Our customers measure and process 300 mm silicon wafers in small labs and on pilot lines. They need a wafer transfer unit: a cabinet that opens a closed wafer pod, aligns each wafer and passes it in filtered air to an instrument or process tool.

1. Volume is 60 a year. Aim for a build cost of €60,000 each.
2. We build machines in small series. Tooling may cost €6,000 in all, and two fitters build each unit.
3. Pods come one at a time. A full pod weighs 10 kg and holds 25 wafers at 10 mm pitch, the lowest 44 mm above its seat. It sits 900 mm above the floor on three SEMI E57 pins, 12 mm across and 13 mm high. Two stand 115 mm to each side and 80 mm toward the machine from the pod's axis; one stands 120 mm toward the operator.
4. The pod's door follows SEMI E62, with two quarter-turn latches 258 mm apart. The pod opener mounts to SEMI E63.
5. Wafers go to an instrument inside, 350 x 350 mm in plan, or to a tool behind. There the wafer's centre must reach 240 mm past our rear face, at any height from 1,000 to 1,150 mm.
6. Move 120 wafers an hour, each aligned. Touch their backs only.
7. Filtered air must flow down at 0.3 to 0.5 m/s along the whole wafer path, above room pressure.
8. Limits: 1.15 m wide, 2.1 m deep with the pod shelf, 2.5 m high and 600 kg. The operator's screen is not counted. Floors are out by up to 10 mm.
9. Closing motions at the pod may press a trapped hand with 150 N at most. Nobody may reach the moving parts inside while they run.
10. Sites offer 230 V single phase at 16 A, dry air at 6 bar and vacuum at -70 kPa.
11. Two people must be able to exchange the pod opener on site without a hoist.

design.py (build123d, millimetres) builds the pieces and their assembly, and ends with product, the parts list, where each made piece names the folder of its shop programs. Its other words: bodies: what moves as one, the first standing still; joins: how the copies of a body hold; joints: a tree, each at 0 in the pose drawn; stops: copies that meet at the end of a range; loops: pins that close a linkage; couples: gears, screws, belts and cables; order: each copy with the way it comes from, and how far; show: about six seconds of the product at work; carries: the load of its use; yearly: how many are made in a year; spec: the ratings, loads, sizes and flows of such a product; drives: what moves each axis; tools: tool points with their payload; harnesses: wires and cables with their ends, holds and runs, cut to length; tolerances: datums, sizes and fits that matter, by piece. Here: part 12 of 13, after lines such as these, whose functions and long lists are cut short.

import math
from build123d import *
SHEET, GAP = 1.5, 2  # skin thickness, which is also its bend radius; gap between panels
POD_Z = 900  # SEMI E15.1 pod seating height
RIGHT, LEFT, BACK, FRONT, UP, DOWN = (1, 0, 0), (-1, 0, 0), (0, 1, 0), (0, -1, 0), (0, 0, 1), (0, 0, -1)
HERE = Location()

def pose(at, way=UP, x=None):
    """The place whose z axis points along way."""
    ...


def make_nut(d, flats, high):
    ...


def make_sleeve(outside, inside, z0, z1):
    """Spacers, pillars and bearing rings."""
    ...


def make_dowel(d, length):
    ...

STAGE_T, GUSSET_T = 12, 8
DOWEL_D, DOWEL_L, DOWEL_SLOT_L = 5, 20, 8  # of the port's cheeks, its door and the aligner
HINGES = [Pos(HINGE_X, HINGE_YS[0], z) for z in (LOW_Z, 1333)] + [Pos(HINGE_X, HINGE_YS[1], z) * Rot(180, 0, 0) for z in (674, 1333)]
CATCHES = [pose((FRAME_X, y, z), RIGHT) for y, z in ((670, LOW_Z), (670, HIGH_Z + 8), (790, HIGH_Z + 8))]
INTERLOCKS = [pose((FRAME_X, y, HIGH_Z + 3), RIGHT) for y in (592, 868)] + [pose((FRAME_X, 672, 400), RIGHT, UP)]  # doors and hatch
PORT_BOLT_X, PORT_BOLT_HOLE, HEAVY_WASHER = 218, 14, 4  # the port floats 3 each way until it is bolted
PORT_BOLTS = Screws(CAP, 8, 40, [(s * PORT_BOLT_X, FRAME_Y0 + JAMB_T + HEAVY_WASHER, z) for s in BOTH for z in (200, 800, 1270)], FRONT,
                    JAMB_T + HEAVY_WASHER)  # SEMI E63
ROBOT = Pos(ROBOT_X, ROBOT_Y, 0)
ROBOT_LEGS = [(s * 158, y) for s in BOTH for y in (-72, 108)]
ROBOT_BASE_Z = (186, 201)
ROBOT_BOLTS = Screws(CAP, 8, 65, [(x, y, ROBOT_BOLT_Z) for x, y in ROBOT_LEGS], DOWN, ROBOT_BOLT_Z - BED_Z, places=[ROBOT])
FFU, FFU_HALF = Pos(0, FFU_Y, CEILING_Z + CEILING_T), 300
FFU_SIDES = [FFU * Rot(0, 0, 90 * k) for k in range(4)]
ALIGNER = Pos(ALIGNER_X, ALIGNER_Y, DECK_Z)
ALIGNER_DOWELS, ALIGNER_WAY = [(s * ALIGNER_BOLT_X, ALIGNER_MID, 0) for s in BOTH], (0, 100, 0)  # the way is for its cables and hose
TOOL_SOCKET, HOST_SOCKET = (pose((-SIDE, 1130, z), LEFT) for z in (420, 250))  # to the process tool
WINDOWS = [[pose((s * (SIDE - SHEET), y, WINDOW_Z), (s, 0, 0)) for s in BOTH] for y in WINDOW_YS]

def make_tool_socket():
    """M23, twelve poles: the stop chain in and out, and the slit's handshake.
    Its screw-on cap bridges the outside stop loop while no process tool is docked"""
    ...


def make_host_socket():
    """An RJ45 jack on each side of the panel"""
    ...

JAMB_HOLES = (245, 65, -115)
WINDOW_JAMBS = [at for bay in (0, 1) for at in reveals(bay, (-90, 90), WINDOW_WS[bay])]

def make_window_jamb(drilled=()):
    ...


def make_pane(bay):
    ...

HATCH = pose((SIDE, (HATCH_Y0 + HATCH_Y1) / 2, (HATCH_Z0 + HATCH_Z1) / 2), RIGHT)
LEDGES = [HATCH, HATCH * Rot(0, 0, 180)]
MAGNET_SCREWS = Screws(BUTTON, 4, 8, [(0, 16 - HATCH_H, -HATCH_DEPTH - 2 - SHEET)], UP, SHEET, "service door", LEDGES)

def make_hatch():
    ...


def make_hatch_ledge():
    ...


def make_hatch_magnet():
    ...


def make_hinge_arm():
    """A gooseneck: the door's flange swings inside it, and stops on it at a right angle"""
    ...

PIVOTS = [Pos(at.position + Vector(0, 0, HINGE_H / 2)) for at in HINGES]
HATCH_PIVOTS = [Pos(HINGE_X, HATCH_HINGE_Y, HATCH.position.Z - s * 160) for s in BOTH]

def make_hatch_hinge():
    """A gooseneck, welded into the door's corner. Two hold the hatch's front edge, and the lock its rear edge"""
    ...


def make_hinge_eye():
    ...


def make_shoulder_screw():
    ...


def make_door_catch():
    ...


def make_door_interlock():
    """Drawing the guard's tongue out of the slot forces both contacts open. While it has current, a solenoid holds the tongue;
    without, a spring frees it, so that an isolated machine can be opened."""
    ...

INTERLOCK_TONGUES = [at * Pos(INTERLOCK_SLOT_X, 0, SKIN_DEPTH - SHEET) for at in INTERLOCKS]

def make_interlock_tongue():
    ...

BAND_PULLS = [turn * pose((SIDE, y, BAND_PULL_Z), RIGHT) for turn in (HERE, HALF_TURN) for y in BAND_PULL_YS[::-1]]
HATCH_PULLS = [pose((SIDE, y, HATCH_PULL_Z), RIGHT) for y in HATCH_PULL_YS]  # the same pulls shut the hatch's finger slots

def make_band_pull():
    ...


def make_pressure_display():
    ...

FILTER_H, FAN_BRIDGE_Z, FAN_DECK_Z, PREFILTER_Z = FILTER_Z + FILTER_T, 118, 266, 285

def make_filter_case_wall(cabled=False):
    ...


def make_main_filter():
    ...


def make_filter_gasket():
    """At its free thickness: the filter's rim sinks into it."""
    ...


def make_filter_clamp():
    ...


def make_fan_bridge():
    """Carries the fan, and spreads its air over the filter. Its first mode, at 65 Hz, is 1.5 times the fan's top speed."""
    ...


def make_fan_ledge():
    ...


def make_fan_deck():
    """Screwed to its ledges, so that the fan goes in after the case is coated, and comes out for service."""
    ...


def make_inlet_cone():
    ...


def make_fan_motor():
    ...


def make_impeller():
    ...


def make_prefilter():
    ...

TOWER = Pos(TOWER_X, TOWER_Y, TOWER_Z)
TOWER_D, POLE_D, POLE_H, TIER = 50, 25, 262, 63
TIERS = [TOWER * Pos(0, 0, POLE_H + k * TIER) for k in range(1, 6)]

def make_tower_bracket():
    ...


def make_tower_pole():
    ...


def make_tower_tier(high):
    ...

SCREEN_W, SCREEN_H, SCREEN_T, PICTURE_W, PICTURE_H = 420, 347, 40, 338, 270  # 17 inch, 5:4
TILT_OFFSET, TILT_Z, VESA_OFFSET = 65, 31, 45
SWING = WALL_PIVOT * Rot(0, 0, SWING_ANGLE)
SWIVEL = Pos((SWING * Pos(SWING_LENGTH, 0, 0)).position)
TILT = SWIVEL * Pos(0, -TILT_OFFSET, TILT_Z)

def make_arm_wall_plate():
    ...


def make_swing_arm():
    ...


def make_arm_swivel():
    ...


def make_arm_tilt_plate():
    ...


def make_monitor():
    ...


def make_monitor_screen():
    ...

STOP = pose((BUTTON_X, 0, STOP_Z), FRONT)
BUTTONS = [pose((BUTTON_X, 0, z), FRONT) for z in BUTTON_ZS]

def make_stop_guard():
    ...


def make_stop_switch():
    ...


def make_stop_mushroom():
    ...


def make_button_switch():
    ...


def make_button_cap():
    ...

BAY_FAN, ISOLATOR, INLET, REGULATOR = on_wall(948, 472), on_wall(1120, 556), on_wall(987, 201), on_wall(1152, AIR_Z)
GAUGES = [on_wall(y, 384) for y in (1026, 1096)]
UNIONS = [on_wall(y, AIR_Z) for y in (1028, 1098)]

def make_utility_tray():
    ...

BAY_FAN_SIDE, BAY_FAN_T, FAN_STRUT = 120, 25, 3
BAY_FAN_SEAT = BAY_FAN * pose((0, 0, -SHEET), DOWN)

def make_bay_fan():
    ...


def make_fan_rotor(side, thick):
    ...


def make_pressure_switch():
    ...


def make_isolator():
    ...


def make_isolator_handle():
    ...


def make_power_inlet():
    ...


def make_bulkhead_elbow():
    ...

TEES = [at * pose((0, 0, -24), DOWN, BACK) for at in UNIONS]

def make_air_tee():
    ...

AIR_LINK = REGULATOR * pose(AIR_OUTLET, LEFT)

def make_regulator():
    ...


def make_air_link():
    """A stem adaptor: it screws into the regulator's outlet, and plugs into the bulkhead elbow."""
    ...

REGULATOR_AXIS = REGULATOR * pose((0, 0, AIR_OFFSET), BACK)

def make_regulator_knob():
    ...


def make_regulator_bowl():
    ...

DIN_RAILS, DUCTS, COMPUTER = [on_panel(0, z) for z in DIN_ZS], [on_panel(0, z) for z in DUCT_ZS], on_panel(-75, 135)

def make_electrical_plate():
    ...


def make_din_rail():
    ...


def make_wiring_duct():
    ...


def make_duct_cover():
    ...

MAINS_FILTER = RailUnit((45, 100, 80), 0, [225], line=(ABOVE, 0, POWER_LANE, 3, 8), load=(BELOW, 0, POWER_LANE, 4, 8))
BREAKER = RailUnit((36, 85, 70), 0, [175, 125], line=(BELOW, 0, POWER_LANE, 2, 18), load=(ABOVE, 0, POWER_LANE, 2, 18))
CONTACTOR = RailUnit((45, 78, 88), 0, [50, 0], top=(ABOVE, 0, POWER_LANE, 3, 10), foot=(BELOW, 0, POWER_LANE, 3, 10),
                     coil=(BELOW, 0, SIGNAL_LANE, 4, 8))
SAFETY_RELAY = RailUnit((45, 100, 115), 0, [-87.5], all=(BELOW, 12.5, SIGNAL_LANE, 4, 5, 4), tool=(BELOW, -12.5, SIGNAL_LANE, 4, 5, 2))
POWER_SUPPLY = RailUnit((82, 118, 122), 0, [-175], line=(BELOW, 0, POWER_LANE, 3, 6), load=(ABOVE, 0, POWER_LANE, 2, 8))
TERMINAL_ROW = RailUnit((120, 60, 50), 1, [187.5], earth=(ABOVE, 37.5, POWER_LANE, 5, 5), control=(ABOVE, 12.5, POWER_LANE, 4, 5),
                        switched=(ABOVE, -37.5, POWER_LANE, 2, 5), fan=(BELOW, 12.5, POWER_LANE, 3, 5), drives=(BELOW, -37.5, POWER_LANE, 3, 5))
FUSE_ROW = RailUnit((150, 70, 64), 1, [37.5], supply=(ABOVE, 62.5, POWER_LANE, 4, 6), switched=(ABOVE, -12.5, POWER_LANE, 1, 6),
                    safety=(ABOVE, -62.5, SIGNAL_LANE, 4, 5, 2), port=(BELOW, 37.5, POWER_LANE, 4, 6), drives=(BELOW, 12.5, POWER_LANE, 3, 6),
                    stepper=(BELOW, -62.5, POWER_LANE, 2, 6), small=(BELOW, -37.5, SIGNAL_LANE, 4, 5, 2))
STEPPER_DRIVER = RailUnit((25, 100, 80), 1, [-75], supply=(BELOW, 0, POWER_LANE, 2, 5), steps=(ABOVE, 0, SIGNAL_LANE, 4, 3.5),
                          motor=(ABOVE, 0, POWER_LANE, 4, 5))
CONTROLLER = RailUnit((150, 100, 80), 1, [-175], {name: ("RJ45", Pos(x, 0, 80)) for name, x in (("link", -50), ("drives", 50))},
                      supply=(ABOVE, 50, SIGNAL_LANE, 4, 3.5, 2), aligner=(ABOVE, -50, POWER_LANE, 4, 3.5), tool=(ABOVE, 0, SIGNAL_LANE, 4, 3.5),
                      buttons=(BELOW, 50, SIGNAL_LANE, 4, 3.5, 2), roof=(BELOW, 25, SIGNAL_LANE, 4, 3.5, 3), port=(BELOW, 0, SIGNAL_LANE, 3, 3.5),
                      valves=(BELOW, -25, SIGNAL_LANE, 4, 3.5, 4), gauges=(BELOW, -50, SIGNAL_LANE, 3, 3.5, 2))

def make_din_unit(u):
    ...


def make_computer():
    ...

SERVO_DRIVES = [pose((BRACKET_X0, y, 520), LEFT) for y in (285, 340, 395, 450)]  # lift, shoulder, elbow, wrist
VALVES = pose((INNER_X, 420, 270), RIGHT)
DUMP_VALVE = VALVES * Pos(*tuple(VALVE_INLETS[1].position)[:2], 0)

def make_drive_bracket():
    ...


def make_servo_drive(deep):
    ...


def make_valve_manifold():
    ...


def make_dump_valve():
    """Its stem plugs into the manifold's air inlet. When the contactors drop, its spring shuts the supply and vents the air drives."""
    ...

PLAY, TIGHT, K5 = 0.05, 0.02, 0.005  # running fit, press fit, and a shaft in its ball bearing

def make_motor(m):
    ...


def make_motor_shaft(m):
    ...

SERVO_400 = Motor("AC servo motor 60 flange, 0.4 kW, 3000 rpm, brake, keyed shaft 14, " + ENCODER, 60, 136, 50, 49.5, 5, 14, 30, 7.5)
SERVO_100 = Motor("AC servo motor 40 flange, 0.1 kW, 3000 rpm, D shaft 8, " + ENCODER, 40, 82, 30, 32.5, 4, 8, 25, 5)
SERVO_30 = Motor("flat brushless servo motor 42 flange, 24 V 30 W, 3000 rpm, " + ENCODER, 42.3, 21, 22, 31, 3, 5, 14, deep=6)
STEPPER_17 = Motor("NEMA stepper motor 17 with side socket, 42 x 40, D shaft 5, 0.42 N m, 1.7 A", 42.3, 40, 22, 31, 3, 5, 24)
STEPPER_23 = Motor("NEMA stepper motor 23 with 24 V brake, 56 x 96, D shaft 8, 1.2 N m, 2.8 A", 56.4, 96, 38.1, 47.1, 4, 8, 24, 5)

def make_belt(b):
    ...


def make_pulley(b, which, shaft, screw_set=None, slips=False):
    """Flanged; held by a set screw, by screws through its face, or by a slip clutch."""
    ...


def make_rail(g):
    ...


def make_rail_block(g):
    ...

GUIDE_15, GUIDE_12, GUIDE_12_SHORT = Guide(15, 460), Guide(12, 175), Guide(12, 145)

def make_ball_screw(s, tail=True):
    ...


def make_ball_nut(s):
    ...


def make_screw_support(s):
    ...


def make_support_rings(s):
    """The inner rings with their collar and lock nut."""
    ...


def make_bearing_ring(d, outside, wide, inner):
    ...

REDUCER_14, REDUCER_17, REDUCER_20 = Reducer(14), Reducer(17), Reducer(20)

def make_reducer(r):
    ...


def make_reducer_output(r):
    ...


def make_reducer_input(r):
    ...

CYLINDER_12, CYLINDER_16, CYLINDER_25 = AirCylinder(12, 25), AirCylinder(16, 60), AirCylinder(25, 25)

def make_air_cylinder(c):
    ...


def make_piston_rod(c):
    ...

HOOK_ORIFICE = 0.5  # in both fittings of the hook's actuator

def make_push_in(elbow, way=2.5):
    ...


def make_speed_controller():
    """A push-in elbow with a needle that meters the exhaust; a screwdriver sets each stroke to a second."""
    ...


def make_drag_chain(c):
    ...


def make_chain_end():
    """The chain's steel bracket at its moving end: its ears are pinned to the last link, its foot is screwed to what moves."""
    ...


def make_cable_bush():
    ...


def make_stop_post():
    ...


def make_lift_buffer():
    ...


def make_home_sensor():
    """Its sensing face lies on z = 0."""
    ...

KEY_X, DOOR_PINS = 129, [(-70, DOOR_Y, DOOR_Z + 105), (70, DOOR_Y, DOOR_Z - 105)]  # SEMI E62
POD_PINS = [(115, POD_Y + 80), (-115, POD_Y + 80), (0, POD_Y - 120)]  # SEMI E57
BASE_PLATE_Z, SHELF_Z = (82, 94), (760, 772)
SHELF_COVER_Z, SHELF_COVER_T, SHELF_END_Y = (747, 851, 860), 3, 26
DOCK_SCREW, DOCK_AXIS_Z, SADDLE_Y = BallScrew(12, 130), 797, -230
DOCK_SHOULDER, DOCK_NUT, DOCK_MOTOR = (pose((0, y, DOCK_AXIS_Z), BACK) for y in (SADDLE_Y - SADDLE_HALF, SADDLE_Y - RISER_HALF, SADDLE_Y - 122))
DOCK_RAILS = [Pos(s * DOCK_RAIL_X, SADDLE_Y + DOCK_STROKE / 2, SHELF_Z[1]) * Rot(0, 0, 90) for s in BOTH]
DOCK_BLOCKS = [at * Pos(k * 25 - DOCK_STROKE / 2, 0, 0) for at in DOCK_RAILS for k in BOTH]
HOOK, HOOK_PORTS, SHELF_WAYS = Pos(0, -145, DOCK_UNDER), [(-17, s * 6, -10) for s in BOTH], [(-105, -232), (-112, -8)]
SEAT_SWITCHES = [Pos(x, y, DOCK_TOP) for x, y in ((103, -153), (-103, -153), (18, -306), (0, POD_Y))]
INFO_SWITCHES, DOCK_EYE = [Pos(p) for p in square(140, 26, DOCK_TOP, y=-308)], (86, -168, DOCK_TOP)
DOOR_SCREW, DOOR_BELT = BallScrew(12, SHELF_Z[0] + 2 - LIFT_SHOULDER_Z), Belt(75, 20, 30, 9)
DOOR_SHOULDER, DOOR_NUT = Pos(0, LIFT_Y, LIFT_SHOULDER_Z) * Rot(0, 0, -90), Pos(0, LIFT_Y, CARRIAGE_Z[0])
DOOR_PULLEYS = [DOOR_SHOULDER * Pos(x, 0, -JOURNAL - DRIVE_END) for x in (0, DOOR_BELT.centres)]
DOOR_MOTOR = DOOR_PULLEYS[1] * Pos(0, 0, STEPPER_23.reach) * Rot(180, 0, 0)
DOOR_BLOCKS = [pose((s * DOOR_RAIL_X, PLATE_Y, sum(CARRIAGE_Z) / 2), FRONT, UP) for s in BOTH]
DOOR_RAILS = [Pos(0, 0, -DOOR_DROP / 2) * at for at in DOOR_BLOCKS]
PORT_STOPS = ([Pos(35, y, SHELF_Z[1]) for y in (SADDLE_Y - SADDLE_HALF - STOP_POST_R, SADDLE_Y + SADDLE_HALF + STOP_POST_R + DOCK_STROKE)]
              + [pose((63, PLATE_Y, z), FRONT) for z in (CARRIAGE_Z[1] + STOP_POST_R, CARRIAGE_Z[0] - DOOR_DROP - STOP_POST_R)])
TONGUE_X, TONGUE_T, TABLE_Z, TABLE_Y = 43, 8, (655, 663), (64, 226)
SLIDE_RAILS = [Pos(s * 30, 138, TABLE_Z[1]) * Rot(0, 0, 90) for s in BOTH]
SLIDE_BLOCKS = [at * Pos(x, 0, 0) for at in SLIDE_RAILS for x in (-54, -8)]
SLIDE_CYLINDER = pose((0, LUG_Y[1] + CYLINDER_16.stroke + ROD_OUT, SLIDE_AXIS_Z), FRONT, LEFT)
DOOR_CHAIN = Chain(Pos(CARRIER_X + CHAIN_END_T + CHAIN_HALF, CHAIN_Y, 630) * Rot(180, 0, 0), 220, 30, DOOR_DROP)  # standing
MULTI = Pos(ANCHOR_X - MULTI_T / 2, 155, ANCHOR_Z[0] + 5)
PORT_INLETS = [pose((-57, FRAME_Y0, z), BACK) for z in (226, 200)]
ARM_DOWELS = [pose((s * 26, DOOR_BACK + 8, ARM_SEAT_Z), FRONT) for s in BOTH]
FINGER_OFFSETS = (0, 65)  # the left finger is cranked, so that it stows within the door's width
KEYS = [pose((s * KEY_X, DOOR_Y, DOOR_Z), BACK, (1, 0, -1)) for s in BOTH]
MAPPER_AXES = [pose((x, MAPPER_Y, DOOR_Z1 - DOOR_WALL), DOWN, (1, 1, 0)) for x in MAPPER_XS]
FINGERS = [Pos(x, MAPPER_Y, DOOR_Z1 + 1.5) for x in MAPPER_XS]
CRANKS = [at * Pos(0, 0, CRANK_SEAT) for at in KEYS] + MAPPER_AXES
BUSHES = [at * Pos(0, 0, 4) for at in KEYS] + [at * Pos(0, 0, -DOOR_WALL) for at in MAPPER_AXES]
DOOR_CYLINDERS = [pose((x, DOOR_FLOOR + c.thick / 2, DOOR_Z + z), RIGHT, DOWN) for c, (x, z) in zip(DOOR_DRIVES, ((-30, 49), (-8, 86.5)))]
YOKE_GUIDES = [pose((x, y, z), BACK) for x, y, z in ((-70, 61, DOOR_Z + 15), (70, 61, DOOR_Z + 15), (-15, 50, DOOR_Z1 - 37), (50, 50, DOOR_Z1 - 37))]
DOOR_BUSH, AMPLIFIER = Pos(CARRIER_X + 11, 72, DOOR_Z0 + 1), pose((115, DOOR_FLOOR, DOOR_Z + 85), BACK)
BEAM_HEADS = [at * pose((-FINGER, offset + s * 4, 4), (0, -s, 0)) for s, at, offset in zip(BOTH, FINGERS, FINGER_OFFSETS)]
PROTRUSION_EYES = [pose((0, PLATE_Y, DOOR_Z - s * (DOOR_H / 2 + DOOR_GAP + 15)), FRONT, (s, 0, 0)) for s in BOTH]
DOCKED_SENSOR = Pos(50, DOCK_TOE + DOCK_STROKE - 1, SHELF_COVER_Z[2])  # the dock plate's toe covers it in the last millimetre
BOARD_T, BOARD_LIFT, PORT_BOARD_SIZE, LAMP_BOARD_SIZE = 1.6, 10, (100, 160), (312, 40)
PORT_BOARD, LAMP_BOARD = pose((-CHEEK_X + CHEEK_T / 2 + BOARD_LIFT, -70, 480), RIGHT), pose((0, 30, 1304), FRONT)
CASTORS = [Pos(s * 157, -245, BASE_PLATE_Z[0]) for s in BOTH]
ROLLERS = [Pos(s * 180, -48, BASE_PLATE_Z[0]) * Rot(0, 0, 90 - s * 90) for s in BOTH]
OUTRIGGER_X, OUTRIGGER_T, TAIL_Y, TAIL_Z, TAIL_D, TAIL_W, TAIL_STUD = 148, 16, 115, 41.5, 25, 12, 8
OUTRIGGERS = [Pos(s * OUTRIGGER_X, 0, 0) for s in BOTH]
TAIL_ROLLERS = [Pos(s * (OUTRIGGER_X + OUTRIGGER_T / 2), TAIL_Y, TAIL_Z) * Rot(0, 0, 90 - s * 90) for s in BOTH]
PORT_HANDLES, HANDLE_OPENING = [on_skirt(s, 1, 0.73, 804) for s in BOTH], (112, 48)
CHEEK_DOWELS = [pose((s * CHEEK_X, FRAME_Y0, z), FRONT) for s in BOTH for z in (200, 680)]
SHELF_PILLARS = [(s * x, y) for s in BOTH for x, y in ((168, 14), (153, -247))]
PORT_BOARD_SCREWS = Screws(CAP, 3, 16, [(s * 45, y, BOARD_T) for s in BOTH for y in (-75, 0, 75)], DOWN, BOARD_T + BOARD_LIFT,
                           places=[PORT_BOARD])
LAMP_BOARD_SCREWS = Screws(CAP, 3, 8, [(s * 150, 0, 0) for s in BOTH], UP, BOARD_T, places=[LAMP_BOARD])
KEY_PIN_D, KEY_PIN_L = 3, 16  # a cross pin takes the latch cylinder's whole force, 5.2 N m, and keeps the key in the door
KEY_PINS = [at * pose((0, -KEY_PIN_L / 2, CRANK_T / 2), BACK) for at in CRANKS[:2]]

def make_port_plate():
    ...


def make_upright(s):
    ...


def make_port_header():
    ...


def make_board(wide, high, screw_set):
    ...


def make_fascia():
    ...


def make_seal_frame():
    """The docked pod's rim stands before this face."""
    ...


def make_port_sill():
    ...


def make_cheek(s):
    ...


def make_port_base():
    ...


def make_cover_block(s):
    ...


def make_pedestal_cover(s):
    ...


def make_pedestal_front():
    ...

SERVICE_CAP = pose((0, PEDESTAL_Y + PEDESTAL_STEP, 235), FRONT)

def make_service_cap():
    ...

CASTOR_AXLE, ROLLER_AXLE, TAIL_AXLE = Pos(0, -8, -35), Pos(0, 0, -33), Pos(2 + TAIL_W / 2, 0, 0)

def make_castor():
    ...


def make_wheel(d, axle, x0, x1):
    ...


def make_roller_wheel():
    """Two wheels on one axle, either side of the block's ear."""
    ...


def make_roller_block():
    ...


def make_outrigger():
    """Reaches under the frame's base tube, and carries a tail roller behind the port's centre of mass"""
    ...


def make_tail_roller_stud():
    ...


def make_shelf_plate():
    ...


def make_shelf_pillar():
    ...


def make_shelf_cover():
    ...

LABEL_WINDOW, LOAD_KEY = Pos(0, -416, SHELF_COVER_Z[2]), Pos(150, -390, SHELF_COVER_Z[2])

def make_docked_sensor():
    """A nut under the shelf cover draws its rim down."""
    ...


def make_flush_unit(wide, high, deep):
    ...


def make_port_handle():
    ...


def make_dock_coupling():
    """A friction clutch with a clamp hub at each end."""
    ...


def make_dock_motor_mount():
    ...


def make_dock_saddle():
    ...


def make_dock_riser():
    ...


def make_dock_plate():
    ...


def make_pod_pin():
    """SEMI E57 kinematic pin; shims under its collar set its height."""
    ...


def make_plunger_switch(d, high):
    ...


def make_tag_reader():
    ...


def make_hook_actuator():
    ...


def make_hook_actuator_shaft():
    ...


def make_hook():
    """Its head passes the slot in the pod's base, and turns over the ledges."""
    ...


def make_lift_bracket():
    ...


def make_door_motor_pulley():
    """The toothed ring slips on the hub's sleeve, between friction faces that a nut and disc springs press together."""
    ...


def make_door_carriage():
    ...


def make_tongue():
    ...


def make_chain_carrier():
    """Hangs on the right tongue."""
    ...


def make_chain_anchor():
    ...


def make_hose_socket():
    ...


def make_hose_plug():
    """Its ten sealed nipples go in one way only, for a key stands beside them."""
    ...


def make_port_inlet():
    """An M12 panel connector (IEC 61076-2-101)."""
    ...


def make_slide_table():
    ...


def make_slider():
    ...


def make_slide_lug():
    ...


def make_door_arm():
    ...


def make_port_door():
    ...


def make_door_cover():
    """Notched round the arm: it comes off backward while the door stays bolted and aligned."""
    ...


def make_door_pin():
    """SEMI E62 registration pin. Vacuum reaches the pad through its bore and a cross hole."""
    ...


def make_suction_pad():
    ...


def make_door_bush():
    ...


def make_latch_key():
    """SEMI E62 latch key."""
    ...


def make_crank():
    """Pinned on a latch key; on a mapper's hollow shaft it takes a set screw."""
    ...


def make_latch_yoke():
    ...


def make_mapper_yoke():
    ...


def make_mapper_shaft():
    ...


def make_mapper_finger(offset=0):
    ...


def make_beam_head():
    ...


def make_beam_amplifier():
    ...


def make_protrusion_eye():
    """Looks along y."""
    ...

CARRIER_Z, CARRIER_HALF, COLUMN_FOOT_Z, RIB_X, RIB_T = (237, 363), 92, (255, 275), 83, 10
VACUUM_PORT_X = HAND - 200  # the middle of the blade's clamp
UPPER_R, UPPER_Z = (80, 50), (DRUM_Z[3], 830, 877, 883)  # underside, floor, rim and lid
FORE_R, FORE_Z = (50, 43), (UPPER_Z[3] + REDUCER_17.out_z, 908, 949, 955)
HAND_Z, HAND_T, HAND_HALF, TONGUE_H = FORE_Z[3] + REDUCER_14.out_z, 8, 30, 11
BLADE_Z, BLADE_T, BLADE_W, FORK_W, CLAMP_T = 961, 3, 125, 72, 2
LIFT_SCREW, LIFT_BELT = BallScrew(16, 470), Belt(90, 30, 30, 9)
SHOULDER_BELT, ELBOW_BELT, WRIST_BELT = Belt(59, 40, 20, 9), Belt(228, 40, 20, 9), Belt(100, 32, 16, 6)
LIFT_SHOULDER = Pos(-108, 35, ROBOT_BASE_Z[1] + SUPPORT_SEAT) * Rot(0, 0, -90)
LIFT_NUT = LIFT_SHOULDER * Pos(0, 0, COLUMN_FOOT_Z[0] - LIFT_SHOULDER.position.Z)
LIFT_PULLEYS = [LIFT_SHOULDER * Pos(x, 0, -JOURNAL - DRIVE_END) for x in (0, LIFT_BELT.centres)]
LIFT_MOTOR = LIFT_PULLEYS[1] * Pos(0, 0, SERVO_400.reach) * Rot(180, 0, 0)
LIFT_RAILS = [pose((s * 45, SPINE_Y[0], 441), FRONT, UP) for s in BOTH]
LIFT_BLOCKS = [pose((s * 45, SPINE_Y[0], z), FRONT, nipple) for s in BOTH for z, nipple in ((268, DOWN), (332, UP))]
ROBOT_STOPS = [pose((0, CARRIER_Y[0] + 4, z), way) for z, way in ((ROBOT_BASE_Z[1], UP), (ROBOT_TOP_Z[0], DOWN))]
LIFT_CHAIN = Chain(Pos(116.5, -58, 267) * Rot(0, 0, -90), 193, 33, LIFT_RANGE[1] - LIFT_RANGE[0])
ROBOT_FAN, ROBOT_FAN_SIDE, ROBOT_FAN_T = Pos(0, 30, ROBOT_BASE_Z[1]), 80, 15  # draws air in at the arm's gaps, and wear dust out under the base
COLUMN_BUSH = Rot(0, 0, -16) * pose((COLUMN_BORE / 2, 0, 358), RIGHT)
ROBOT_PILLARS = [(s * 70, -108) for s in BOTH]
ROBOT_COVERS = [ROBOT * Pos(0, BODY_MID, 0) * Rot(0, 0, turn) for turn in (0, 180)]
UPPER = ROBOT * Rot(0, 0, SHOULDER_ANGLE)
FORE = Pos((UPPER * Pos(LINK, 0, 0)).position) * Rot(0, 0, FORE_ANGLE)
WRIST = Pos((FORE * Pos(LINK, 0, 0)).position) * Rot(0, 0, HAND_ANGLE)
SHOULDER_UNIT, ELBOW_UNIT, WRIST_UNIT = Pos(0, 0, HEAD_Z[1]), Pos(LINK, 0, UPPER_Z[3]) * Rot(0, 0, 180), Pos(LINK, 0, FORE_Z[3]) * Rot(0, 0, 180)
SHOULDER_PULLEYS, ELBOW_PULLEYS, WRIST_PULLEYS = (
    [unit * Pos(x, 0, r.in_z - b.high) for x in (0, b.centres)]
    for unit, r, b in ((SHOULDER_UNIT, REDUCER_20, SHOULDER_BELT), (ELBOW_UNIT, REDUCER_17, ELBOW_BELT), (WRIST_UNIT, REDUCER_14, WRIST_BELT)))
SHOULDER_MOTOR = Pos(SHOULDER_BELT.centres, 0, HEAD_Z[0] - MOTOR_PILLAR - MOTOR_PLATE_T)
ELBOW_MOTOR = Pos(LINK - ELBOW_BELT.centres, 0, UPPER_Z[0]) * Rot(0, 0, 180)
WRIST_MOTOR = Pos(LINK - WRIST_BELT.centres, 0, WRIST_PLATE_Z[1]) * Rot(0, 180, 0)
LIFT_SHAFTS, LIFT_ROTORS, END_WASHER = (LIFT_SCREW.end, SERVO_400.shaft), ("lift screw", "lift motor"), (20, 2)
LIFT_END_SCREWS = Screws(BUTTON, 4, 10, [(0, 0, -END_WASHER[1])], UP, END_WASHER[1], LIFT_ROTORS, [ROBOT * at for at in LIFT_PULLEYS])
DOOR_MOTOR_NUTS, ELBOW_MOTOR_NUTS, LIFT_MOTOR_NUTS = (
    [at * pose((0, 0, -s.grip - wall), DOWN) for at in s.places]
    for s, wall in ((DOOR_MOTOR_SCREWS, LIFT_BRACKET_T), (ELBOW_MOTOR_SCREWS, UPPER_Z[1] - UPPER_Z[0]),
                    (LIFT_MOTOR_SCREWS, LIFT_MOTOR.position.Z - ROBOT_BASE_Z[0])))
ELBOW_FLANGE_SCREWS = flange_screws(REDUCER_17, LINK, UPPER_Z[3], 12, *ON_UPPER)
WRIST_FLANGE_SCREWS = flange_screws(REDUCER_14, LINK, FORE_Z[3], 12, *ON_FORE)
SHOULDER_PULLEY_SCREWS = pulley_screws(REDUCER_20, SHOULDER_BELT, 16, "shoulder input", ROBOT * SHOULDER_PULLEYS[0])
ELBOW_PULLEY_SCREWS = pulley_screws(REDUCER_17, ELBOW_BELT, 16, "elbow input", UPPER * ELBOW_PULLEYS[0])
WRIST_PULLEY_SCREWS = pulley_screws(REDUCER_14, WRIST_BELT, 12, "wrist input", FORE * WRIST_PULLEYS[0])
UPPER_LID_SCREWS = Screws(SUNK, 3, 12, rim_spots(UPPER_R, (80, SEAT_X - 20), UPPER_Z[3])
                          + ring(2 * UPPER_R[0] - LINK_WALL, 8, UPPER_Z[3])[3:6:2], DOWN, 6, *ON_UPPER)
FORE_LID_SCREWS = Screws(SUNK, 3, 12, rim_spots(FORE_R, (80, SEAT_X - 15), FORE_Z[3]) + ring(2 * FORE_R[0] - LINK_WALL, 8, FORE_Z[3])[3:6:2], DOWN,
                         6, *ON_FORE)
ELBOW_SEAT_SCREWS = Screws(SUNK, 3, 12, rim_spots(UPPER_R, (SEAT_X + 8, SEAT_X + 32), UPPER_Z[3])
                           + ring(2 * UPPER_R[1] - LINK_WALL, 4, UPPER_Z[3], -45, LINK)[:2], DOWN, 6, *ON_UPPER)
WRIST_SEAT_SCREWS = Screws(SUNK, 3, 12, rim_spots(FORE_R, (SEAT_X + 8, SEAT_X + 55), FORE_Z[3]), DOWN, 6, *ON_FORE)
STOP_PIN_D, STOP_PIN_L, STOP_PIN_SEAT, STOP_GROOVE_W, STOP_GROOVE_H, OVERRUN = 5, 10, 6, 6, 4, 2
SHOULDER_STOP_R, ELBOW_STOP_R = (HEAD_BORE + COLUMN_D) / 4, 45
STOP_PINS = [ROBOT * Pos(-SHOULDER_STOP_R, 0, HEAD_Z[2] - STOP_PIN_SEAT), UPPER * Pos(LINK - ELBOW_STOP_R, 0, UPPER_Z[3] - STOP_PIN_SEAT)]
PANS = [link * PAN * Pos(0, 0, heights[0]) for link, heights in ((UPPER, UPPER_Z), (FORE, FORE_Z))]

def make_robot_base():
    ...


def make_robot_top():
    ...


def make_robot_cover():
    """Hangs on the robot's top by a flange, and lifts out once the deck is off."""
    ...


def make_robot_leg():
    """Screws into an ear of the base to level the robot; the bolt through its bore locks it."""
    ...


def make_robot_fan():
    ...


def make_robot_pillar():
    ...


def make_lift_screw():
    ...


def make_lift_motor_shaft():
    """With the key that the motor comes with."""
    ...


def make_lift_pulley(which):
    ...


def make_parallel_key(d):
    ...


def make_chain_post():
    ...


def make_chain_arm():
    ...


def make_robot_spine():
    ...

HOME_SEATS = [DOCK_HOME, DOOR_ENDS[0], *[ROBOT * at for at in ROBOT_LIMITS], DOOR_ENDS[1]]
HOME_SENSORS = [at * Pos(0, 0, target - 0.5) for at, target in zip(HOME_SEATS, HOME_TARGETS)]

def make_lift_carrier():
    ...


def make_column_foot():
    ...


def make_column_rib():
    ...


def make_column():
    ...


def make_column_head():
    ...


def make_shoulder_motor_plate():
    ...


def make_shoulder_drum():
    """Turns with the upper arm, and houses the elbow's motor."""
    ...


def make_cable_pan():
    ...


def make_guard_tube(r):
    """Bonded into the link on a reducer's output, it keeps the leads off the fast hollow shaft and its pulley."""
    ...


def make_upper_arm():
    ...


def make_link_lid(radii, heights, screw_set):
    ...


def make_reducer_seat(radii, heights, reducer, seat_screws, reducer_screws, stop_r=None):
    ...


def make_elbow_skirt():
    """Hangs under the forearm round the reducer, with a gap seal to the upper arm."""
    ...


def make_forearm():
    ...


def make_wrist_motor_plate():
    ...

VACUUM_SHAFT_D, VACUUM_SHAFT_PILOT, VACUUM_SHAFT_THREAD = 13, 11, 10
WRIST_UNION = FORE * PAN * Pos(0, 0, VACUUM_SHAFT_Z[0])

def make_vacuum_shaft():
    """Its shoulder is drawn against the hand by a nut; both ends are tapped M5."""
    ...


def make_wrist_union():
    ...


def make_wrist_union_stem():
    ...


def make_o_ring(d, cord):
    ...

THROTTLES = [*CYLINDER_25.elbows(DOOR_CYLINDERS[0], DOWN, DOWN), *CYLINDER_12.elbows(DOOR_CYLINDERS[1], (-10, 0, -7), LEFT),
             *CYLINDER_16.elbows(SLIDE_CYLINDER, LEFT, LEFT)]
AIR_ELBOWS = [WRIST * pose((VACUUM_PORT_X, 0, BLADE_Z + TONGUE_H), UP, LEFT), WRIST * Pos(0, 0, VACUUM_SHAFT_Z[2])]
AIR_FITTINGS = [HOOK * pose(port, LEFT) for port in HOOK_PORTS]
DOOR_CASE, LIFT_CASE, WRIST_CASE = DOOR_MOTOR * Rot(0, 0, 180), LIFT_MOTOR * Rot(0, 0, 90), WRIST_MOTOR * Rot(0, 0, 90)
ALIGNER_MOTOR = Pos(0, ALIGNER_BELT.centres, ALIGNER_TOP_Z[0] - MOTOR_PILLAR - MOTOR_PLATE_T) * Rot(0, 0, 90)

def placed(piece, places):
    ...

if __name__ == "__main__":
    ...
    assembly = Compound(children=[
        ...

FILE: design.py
        *placed(make_window_jamb(), WINDOW_JAMBS[1:]),  # Window jamb
        WINDOW_JAMBS[0] * make_window_jamb(JAMB_HOLES),  # Drilled jamb-1
        *placed(make_pane(0), WINDOWS[0]),  # Front pane
        *placed(make_pane(1), WINDOWS[1]),  # Stage pane
        HATCH * make_hatch(),  # Hatch-1
        *placed(make_hatch_ledge(), LEDGES),  # Hatch ledge
        *placed(make_hatch_magnet(), [at * Pos(0, 0, -SHEET) * Rot(180, 0, 0) for at in MAGNET_SCREWS.places]),  # Hatch magnet
        *placed(make_hinge_arm(), HINGES),  # Hinge arm
        *placed(make_hinge_eye(), [at * Rot(0, 0, turn) for at, turn in zip(PIVOTS + HATCH_PIVOTS, (0, 0, 90, 90, 0, 0))]),  # Hinge eye
        *placed(make_hatch_hinge(), HATCH_PIVOTS),  # Hatch hinge
        *placed(make_shoulder_screw(), PIVOTS + YOKE_GUIDES + HATCH_PIVOTS),  # Guide screw
        *placed(make_door_catch(), CATCHES),  # Door catch
        *placed(make_door_interlock(), INTERLOCKS),  # Door interlock
        *placed(make_interlock_tongue(), INTERLOCK_TONGUES),  # Interlock tongue
        *placed(make_band_pull(), BAND_PULLS[1:] + HATCH_PULLS),  # Band pull
        BAND_PULLS[0] * make_pressure_display(),  # Pressure display-1
        *placed(make_filter_case_wall(), FFU_SIDES[1:]),  # Filter case wall
        FFU * make_filter_case_wall(True),  # Filter cable wall-1
        FFU * make_main_filter(),  # Main filter-1
        FFU * make_filter_gasket(),  # Filter gasket-1
        *placed(make_filter_clamp(), FFU_SIDES),  # Filter clamp
        FFU * make_fan_bridge(),  # Fan bridge-1
        *placed(make_fan_ledge(), FFU_SIDES),  # Fan ledge
        FFU * make_fan_deck(),  # Fan deck-1
        FFU * Pos(0, 0, FAN_DECK_Z) * make_inlet_cone(),  # Inlet cone-1
        FFU * make_fan_motor(),  # Fan motor-1
        FFU * Pos(0, 0, FAN_BRIDGE_Z + SHEET + 30.1) * make_impeller(),  # Impeller-1
        FFU * make_prefilter(),  # Prefilter-1
        Location() * make_tower_bracket(),  # Tower bracket-1
        TOWER * make_tower_pole(),  # Tower pole-1
        TIERS[0] * make_tower_tier(TIER),  # Tower buzzer-1
        TIERS[1] * make_tower_tier(TIER),  # Tower green lamp-1
        TIERS[2] * make_tower_tier(TIER),  # Tower amber lamp-1
        TIERS[3] * make_tower_tier(TIER),  # Tower red lamp-1
        TIERS[4] * make_tower_tier(3),  # Tower cap-1
        Location() * make_arm_wall_plate(),  # Arm wall plate-1
        SWING * make_swing_arm(),  # Swing arm-1
        SWIVEL * make_arm_swivel(),  # Arm swivel-1
        TILT * make_arm_tilt_plate(),  # Arm tilt plate-1
        TILT * make_monitor(),  # Monitor-1
        TILT * Pos(0, -VESA_OFFSET - SCREEN_T, 0) * make_monitor_screen(),  # Monitor screen-1
        STOP * make_stop_guard(),  # Stop guard-1
        STOP * make_stop_switch(),  # Stop switch-1
        STOP * make_stop_mushroom(),  # Stop mushroom-1
        *placed(make_button_switch(), BUTTONS),  # Button switch
        *placed(make_nut(22, 27, 5), [at * Pos(0, 0, -SHEET - 5) for at in (STOP, *BUTTONS, ISOLATOR, HOST_SOCKET)]),  # Button nut
        BUTTONS[0] * make_button_cap(),  # Off button-1
        BUTTONS[1] * make_button_cap(),  # On button-1
        BUTTONS[2] * make_button_cap(),  # Reset button-1
        Location() * make_utility_tray(),  # Utility tray-1
        BAY_FAN_SEAT * make_bay_fan(),  # Bay fan-1
        BAY_FAN_SEAT * Pos(0, 0, FAN_STRUT + 2 * PLAY) * make_fan_rotor(BAY_FAN_SIDE, BAY_FAN_T),  # Bay fan rotor-1
        *placed(make_pressure_switch(), GAUGES),  # Pressure switch
        ISOLATOR * make_isolator(),  # Isolator-1
        ISOLATOR * make_isolator_handle(),  # Isolator handle-1
        INLET * make_power_inlet(),  # Power inlet-1
        INLET * Pos(0, 0, -SHEET - 5) * make_nut(32, 38, 5),  # Inlet nut-1
        *placed(make_bulkhead_elbow(), UNIONS),  # Bulkhead elbow
        *placed(make_nut(20, 26, 6), [*[at * Pos(0, 0, -SHEET - 6) for at in UNIONS], TOWER * Pos(0, 0, -9),
                                      TOOL_SOCKET * Pos(0, 0, -SHEET - 6)]),  # Panel nut
        TOOL_SOCKET * make_tool_socket(),  # Tool socket-1
        HOST_SOCKET * make_host_socket(),  # Host socket-1
        AIR_LINK * make_air_link(),  # Air link-1
        *placed(make_air_tee(), TEES),  # Air tee
        REGULATOR * make_regulator(),  # Regulator-1
        REGULATOR_AXIS * make_regulator_knob(),  # Regulator knob-1
        REGULATOR_AXIS * make_regulator_bowl(),  # Regulator bowl-1
        Location() * make_electrical_plate(),  # Electrical plate-1
        *placed(make_din_rail(), DIN_RAILS),  # DIN rail
        *placed(make_wiring_duct(), DUCTS),  # Wiring duct
        *placed(make_duct_cover(), DUCTS),  # Duct cover
        *placed(make_din_unit(BREAKER), BREAKER.places),  # Breaker
        *placed(make_din_unit(MAINS_FILTER), MAINS_FILTER.places),  # Mains filter
        *placed(make_din_unit(CONTACTOR), CONTACTOR.places),  # Contactor
        *placed(make_din_unit(SAFETY_RELAY), SAFETY_RELAY.places),  # Safety relay
        *placed(make_din_unit(POWER_SUPPLY), POWER_SUPPLY.places),  # Power supply
        *placed(make_din_unit(CONTROLLER), CONTROLLER.places),  # Motion controller
        *placed(make_din_unit(STEPPER_DRIVER), STEPPER_DRIVER.places),  # Stepper driver
        *placed(make_din_unit(TERMINAL_ROW), TERMINAL_ROW.places),  # Terminal row
        *placed(make_din_unit(FUSE_ROW), FUSE_ROW.places),  # Fuse row
        COMPUTER * make_computer(),  # Computer-1
        Location() * make_drive_bracket(),  # Drive bracket-1
        SERVO_DRIVES[0] * make_servo_drive(170),  # Lift servo drive-1
        *placed(make_servo_drive(135), SERVO_DRIVES[1:3]),  # Arm servo drive
        SERVO_DRIVES[3] * make_servo_drive(135),  # Wrist servo drive-1
        VALVES * make_valve_manifold(),  # Valve manifold-1
        DUMP_VALVE * make_dump_valve(),  # Dump valve-1
        Location() * make_port_plate(),  # Port plate-1
        *placed(make_dowel(DOWEL_D, DOWEL_L), [*CHEEK_DOWELS, *ARM_DOWELS, *[ALIGNER * Pos(x, y, -STAGE_T) for x, y, _ in ALIGNER_DOWELS]]),  # Dowel
        Location() * make_upright(1),  # Right upright-1
        Location() * make_upright(-1),  # Left upright-1
        Location() * make_port_header(),  # Port header-1
        LAMP_BOARD * make_board(*LAMP_BOARD_SIZE, LAMP_BOARD_SCREWS),  # Lamp board-1
        PORT_BOARD * make_board(*PORT_BOARD_SIZE, PORT_BOARD_SCREWS),  # Port board-1
        *placed(make_sleeve(6, 3.2, -BOARD_T - BOARD_LIFT, -BOARD_T), PORT_BOARD_SCREWS.places),  # Board spacer
        Location() * make_fascia(),  # Fascia-1
        Location() * make_seal_frame(),  # Seal frame-1
        Location() * make_port_sill(),  # Port sill-1
        Location() * make_cheek(1),  # Right cheek-1
        Location() * make_cheek(-1),  # Left cheek-1
        Location() * make_port_base(),  # Port base-1
        Location() * make_cover_block(1),  # Right cover block-1
        Location() * make_cover_block(-1),  # Left cover block-1
        Location() * make_pedestal_cover(1),  # Right pedestal cover-1
        Location() * make_pedestal_cover(-1),  # Left pedestal cover-1
        Location() * make_pedestal_front(),  # Pedestal front-1
        SERVICE_CAP * make_service_cap(),  # Service cap-1
        *placed(make_castor(), CASTORS),  # Castor
        *placed(make_wheel(36, 5, -8.9, 8.9), [at * CASTOR_AXLE for at in CASTORS]),  # Castor wheel
        *placed(make_roller_wheel(), [at * ROLLER_AXLE for at in ROLLERS]),  # Roller wheel
        *placed(make_roller_block(), ROLLERS),  # Roller block
        *placed(make_outrigger(), OUTRIGGERS),  # Outrigger
        *placed(make_tail_roller_stud(), TAIL_ROLLERS),  # Tail roller stud
        *placed(make_wheel(TAIL_D, TAIL_STUD, -TAIL_W / 2, TAIL_W / 2), [at * TAIL_AXLE for at in TAIL_ROLLERS]),  # Tail roller
        Location() * make_shelf_plate(),  # Shelf plate-1
        *placed(make_shelf_pillar(), [Pos(x, y, SHELF_Z[1]) for x, y in SHELF_PILLARS]),  # Shelf pillar
        Location() * make_shelf_cover(),  # Shelf cover-1
        LABEL_WINDOW * make_flush_unit(138, 46, 10),  # Tag window-1
        LOAD_KEY * make_flush_unit(26, 22, 24),  # Load key-1
        *placed(make_port_handle(), PORT_HANDLES),  # Port handle
        *placed(make_rail(GUIDE_12), DOCK_RAILS),  # Dock rail
        *placed(make_rail_block(GUIDE_12), DOCK_BLOCKS + SLIDE_BLOCKS),  # Rail block
        DOCK_SHOULDER * make_ball_screw(DOCK_SCREW, False),  # Dock screw-1
        DOCK_NUT * make_ball_nut(DOCK_SCREW),  # Dock nut-1
        *placed(make_screw_support(DOCK_SCREW), [DOCK_SHOULDER, DOOR_SHOULDER]),  # Port screw support
        *placed(make_support_rings(DOCK_SCREW), [DOCK_SHOULDER, DOOR_SHOULDER]),  # Port support rings
        *placed(make_motor(STEPPER_17), [DOCK_MOTOR, ALIGNER * ALIGNER_MOTOR]),  # Stepper motor
        *placed(make_motor_shaft(STEPPER_17), [DOCK_MOTOR, ALIGNER * ALIGNER_MOTOR]),  # Stepper motor shaft
        DOCK_MOTOR * make_dock_coupling(),  # Dock coupling-1
        Location() * make_dock_motor_mount(),  # Dock motor mount-1
        Location() * make_dock_saddle(),  # Dock saddle-1
        Location() * make_dock_riser(),  # Dock riser-1
        Location() * make_dock_plate(),  # Dock plate-1
        *placed(make_pod_pin(), [Pos(x, y, POD_Z) for x, y in POD_PINS]),  # Pod pin
        *placed(make_plunger_switch(8, 11), SEAT_SWITCHES),  # Seat switch
        *placed(make_plunger_switch(5, 4), INFO_SWITCHES),  # Info pad switch
        Location() * make_tag_reader(),  # Tag reader-1
        HOOK * make_hook_actuator(),  # Hook actuator-1
        HOOK * make_hook_actuator_shaft(),  # Hook actuator shaft-1
        HOOK * make_hook(),  # Hook-1
        DOOR_SHOULDER * make_ball_screw(DOOR_SCREW),  # Door screw-1
        DOOR_NUT * make_ball_nut(DOOR_SCREW),  # Door nut-1
        DOOR_SHOULDER * Pos(0, 0, DOOR_SCREW.length) * make_bearing_ring(8, 22, 7, False),  # Door bearing-1
        DOOR_SHOULDER * Pos(0, 0, DOOR_SCREW.length) * make_bearing_ring(8, 22, 7, True),  # Door bearing inner-1
        DOOR_CASE * make_motor(STEPPER_23),  # Door motor-1
        DOOR_MOTOR * make_motor_shaft(STEPPER_23),  # Door motor shaft-1
        *placed(make_pulley(DOOR_BELT, 0, 8), [DOOR_PULLEYS[0], ROBOT * SHOULDER_PULLEYS[1], UPPER * ELBOW_PULLEYS[1]]),  # Small pulley
        DOOR_PULLEYS[1] * make_door_motor_pulley(),  # Door motor pulley-1
        DOOR_PULLEYS[0] * make_belt(DOOR_BELT),  # Door belt-1
        Location() * make_lift_bracket(),  # Lift bracket-1
        Location() * make_door_carriage(),  # Door carriage-1
        *placed(make_tongue(), [HERE, Pos(-2 * TONGUE_X - TONGUE_T, 0, 0)]),  # Tongue
        Location() * make_slide_table(),  # Slide table-1
        *placed(make_rail(GUIDE_12_SHORT), SLIDE_RAILS),  # Slide rail
        SLIDE_CYLINDER * make_air_cylinder(CYLINDER_16),  # Slide cylinder-1
        SLIDE_CYLINDER * Pos(0, 0, CYLINDER_16.stroke) * make_piston_rod(CYLINDER_16),  # Slide piston-1
        Location() * make_slider(),  # Slider-1
        Location() * make_slide_lug(),  # Slide lug-1
        Location() * make_door_arm(),  # Door arm-1
        Location() * make_port_door(),  # Port door-1
        Location() * make_door_cover(),  # Door cover-1
        *placed(make_door_pin(), [pose(at, FRONT) for at in DOOR_PINS]),  # Door pin
        *placed(make_suction_pad(), [pose(at, FRONT) for at in DOOR_PINS]),  # Suction pad
        *placed(make_door_bush(), BUSHES),  # Door bush
        *placed(make_latch_key(), KEYS),  # Latch key
        *placed(make_crank(), CRANKS),  # Crank
        *placed(make_dowel(KEY_PIN_D, KEY_PIN_L), KEY_PINS),  # Key pin
        Location() * make_latch_yoke(),  # Latch yoke-1
        Location() * make_mapper_yoke(),  # Mapper yoke-1
        DOOR_CYLINDERS[0] * make_air_cylinder(CYLINDER_25),  # Latch cylinder-1
        DOOR_CYLINDERS[0] * make_piston_rod(CYLINDER_25),  # Latch piston-1
        DOOR_CYLINDERS[1] * make_air_cylinder(CYLINDER_12),  # Mapper cylinder-1
        DOOR_CYLINDERS[1] * make_piston_rod(CYLINDER_12),  # Mapper piston-1

        *placed(make_mapper_shaft(), MAPPER_AXES),  # Mapper shaft
        FINGERS[0] * make_mapper_finger(),  # Mapper finger-1
        FINGERS[1] * make_mapper_finger(FINGER_OFFSETS[1]),  # Cranked finger-1
        *placed(make_robot_leg(), [ROBOT * Pos(x, y, 0) for x, y in ROBOT_LEGS]),  # Robot leg
        *placed(make_sleeve(23, 8.4, -HEAVY_WASHER, 0), ROBOT_BOLTS.places + PORT_BOLTS.places),  # Heavy washer
        ROBOT * ROBOT_FAN * make_robot_fan(),  # Robot fan-1
        ROBOT * ROBOT_FAN * Pos(0, 0, FAN_STRUT + PLAY) * make_fan_rotor(ROBOT_FAN_SIDE, ROBOT_FAN_T),  # Robot fan rotor-1
        ROBOT * make_robot_base(),  # Robot base-1
        ROBOT * make_robot_top(),  # Robot top-1
        *placed(make_robot_pillar(), [ROBOT * Pos(x, y, ROBOT_BASE_Z[1]) for x, y in ROBOT_PILLARS]),  # Robot pillar
        *placed(make_robot_cover(), ROBOT_COVERS),  # Robot cover
        ROBOT * make_robot_spine(),  # Robot spine-1
        *placed(make_home_sensor(), HOME_SENSORS),  # Home sensor
        *placed(make_nut(5, 8, 2.7), [*HOME_SEATS, DOCKED_SENSOR * pose((0, 0, -SHELF_COVER_T), DOWN)]),  # Sensor nut
        *placed(make_nut(4, 7, 3.2), DOOR_MOTOR_NUTS + ELBOW_MOTOR_NUTS),  # Motor nut M4
        *placed(make_nut(5, 8, 4.7), LIFT_MOTOR_NUTS),  # Motor nut M5
        DOCKED_SENSOR * make_docked_sensor(),  # Docked sensor-1
        PROTRUSION_EYES[0] * make_protrusion_eye(),  # Protrusion sensor-1
        PROTRUSION_EYES[1] * make_protrusion_eye(),  # Protrusion reflector-1
        *placed(make_beam_head(), BEAM_HEADS),  # Beam head
        AMPLIFIER * make_beam_amplifier(),  # Beam amplifier-1
        *placed(make_push_in(True), AIR_ELBOWS),  # Air elbow
        *placed(make_push_in(False, HOOK_ORIFICE), AIR_FITTINGS),  # Air fitting
        *placed(make_speed_controller(), THROTTLES),  # Speed controller
        DOOR_CHAIN.at * make_drag_chain(DOOR_CHAIN),  # Door chain-1
        *placed(make_chain_end(), [at * c.at * Pos(0, 0, c.runs[-1]) for at, c in ((HERE, DOOR_CHAIN), (ROBOT, LIFT_CHAIN))]),  # Chain end
        Location() * make_chain_carrier(),  # Chain carrier-1
        Location() * make_chain_anchor(),  # Chain anchor-1
        MULTI * make_hose_socket(),  # Hose socket-1
        MULTI * make_hose_plug(),  # Hose plug-1
        PORT_INLETS[0] * make_port_inlet(),  # Port supply socket-1
        PORT_INLETS[1] * make_port_inlet(),  # Port bus socket-1
        *placed(make_cable_bush(), [DOOR_BUSH, ROBOT * COLUMN_BUSH]),  # Cable bush
        ROBOT * LIFT_CHAIN.at * make_drag_chain(LIFT_CHAIN),  # Lift chain-1
        ROBOT * make_chain_post(),  # Chain post-1
        ROBOT * make_chain_arm(),  # Chain arm-1
        *placed(make_cable_pan(), PANS),  # Cable pan
        ROBOT * SHOULDER_UNIT * make_guard_tube(REDUCER_20),  # Shoulder guard tube-1
        UPPER * ELBOW_UNIT * make_guard_tube(REDUCER_17),  # Elbow guard tube-1
        *placed(make_dowel(STOP_PIN_D, STOP_PIN_L), STOP_PINS),  # Stop pin
        WRIST * make_vacuum_shaft(),  # Vacuum shaft-1
        WRIST * Pos(0, 0, HAND_Z + HAND_T) * make_nut(VACUUM_SHAFT_THREAD, 16, 5),  # Vacuum shaft nut-1
        WRIST_UNION * make_wrist_union(),  # Wrist union-1
        WRIST_UNION * make_wrist_union_stem(),  # Wrist union stem-1
        WRIST * Pos(VACUUM_PORT_X, 0, BLADE_Z + 0.6) * make_o_ring(6, 1.5),  # Blade seal-1
        *placed(make_stop_post(), PORT_STOPS),  # Stop post
        *placed(make_lift_buffer(), [ROBOT * at for at in ROBOT_STOPS]),  # Lift buffer
        *placed(make_rail(GUIDE_15), [ROBOT * at for at in LIFT_RAILS] + DOOR_RAILS),  # Lift rail
        *placed(make_rail_block(GUIDE_15), [ROBOT * at for at in LIFT_BLOCKS] + DOOR_BLOCKS),  # Lift block
        ROBOT * LIFT_SHOULDER * make_lift_screw(),  # Lift screw-1
        ROBOT * LIFT_NUT * make_ball_nut(LIFT_SCREW),  # Lift nut-1
        ROBOT * LIFT_SHOULDER * make_screw_support(LIFT_SCREW),  # Lift screw support-1
        ROBOT * LIFT_SHOULDER * make_support_rings(LIFT_SCREW),  # Lift support rings-1
        ROBOT * LIFT_SHOULDER * Pos(0, 0, LIFT_SCREW.length) * make_bearing_ring(10, 26, 8, False),  # Lift bearing-1
        ROBOT * LIFT_SHOULDER * Pos(0, 0, LIFT_SCREW.length) * make_bearing_ring(10, 26, 8, True),  # Lift bearing inner-1
        ROBOT * LIFT_CASE * make_motor(SERVO_400),  # Lift motor-1
        ROBOT * LIFT_MOTOR * make_lift_motor_shaft(),  # Lift motor shaft-1
        ROBOT * LIFT_PULLEYS[0] * make_lift_pulley(0),  # Lift screw pulley-1
        ROBOT * LIFT_PULLEYS[1] * make_lift_pulley(1),  # Lift motor pulley-1
        ROBOT * LIFT_PULLEYS[0] * make_parallel_key(LIFT_SHAFTS[0]),  # Lift screw key-1
        *placed(make_sleeve(END_WASHER[0], 4.3, -END_WASHER[1], 0), LIFT_END_SCREWS.places),  # End washer
        ROBOT * LIFT_PULLEYS[0] * make_belt(LIFT_BELT),  # Lift belt-1
        ROBOT * make_lift_carrier(),  # Lift carrier-1
        ROBOT * make_column_foot(),  # Column foot-1
        *placed(make_column_rib(), [ROBOT, ROBOT * Pos(-2 * RIB_X, 0, 0)]),  # Column rib
        ROBOT * make_column(),  # Column-1
        ROBOT * make_column_head(),  # Column head-1
        ROBOT * make_shoulder_motor_plate(),  # Shoulder motor plate-1
        ROBOT * SHOULDER_UNIT * make_reducer(REDUCER_20),  # Shoulder reducer-1
        UPPER * SHOULDER_UNIT * make_reducer_output(REDUCER_20),  # Shoulder output-1
        ROBOT * SHOULDER_UNIT * make_reducer_input(REDUCER_20),  # Shoulder input-1
        *placed(make_motor(SERVO_100), [ROBOT * SHOULDER_MOTOR, UPPER * ELBOW_MOTOR]),  # Arm motor
        *placed(make_motor_shaft(SERVO_100), [ROBOT * SHOULDER_MOTOR, UPPER * ELBOW_MOTOR]),  # Arm motor shaft
        ROBOT * SHOULDER_PULLEYS[0] * make_pulley(SHOULDER_BELT, 0, 20, SHOULDER_PULLEY_SCREWS),  # Shoulder pulley-1
        ROBOT * SHOULDER_PULLEYS[0] * make_belt(SHOULDER_BELT),  # Shoulder belt-1
        UPPER * make_shoulder_drum(),  # Shoulder drum-1
        UPPER * make_upper_arm(),  # Upper arm-1
        UPPER * make_link_lid(UPPER_R, UPPER_Z, UPPER_LID_SCREWS),  # Upper arm lid-1
        FORE * make_link_lid(FORE_R, FORE_Z, FORE_LID_SCREWS),  # Forearm lid-1
        UPPER * make_reducer_seat(UPPER_R, UPPER_Z, REDUCER_17, ELBOW_SEAT_SCREWS, ELBOW_FLANGE_SCREWS, ELBOW_STOP_R),  # Elbow seat-1
        FORE * make_reducer_seat(FORE_R, FORE_Z, REDUCER_14, WRIST_SEAT_SCREWS, WRIST_FLANGE_SCREWS),  # Wrist seat-1
        FORE * make_elbow_skirt(),  # Elbow skirt-1
        UPPER * ELBOW_UNIT * make_reducer(REDUCER_17),  # Elbow reducer-1
        FORE * Pos(0, 0, UPPER_Z[3]) * make_reducer_output(REDUCER_17),  # Elbow output-1
        UPPER * ELBOW_UNIT * make_reducer_input(REDUCER_17),  # Elbow input-1
        UPPER * ELBOW_PULLEYS[0] * make_pulley(ELBOW_BELT, 0, 18, ELBOW_PULLEY_SCREWS),  # Elbow pulley-1
        UPPER * ELBOW_PULLEYS[0] * make_belt(ELBOW_BELT),  # Elbow belt-1
        FORE * make_forearm(),  # Forearm-1
        FORE * make_wrist_motor_plate(),  # Wrist motor plate-1
        FORE * WRIST_UNIT * make_reducer(REDUCER_14),  # Wrist reducer-1
        WRIST * Pos(0, 0, FORE_Z[3]) * make_reducer_output(REDUCER_14),  # Wrist output-1
        FORE * WRIST_UNIT * make_reducer_input(REDUCER_14),  # Wrist input-1
        FORE * WRIST_CASE * make_motor(SERVO_30),  # Wrist motor-1
        FORE * WRIST_MOTOR * make_motor_shaft(SERVO_30),  # Wrist motor shaft-1
        FORE * WRIST_PULLEYS[0] * make_pulley(WRIST_BELT, 0, 14, WRIST_PULLEY_SCREWS),  # Wrist pulley-1
        FORE * WRIST_PULLEYS[1] * make_pulley(WRIST_BELT, 1, 5),  # Wrist motor pulley-1
        FORE * WRIST_PULLEYS[0] * make_belt(WRIST_BELT),  # Wrist belt-1
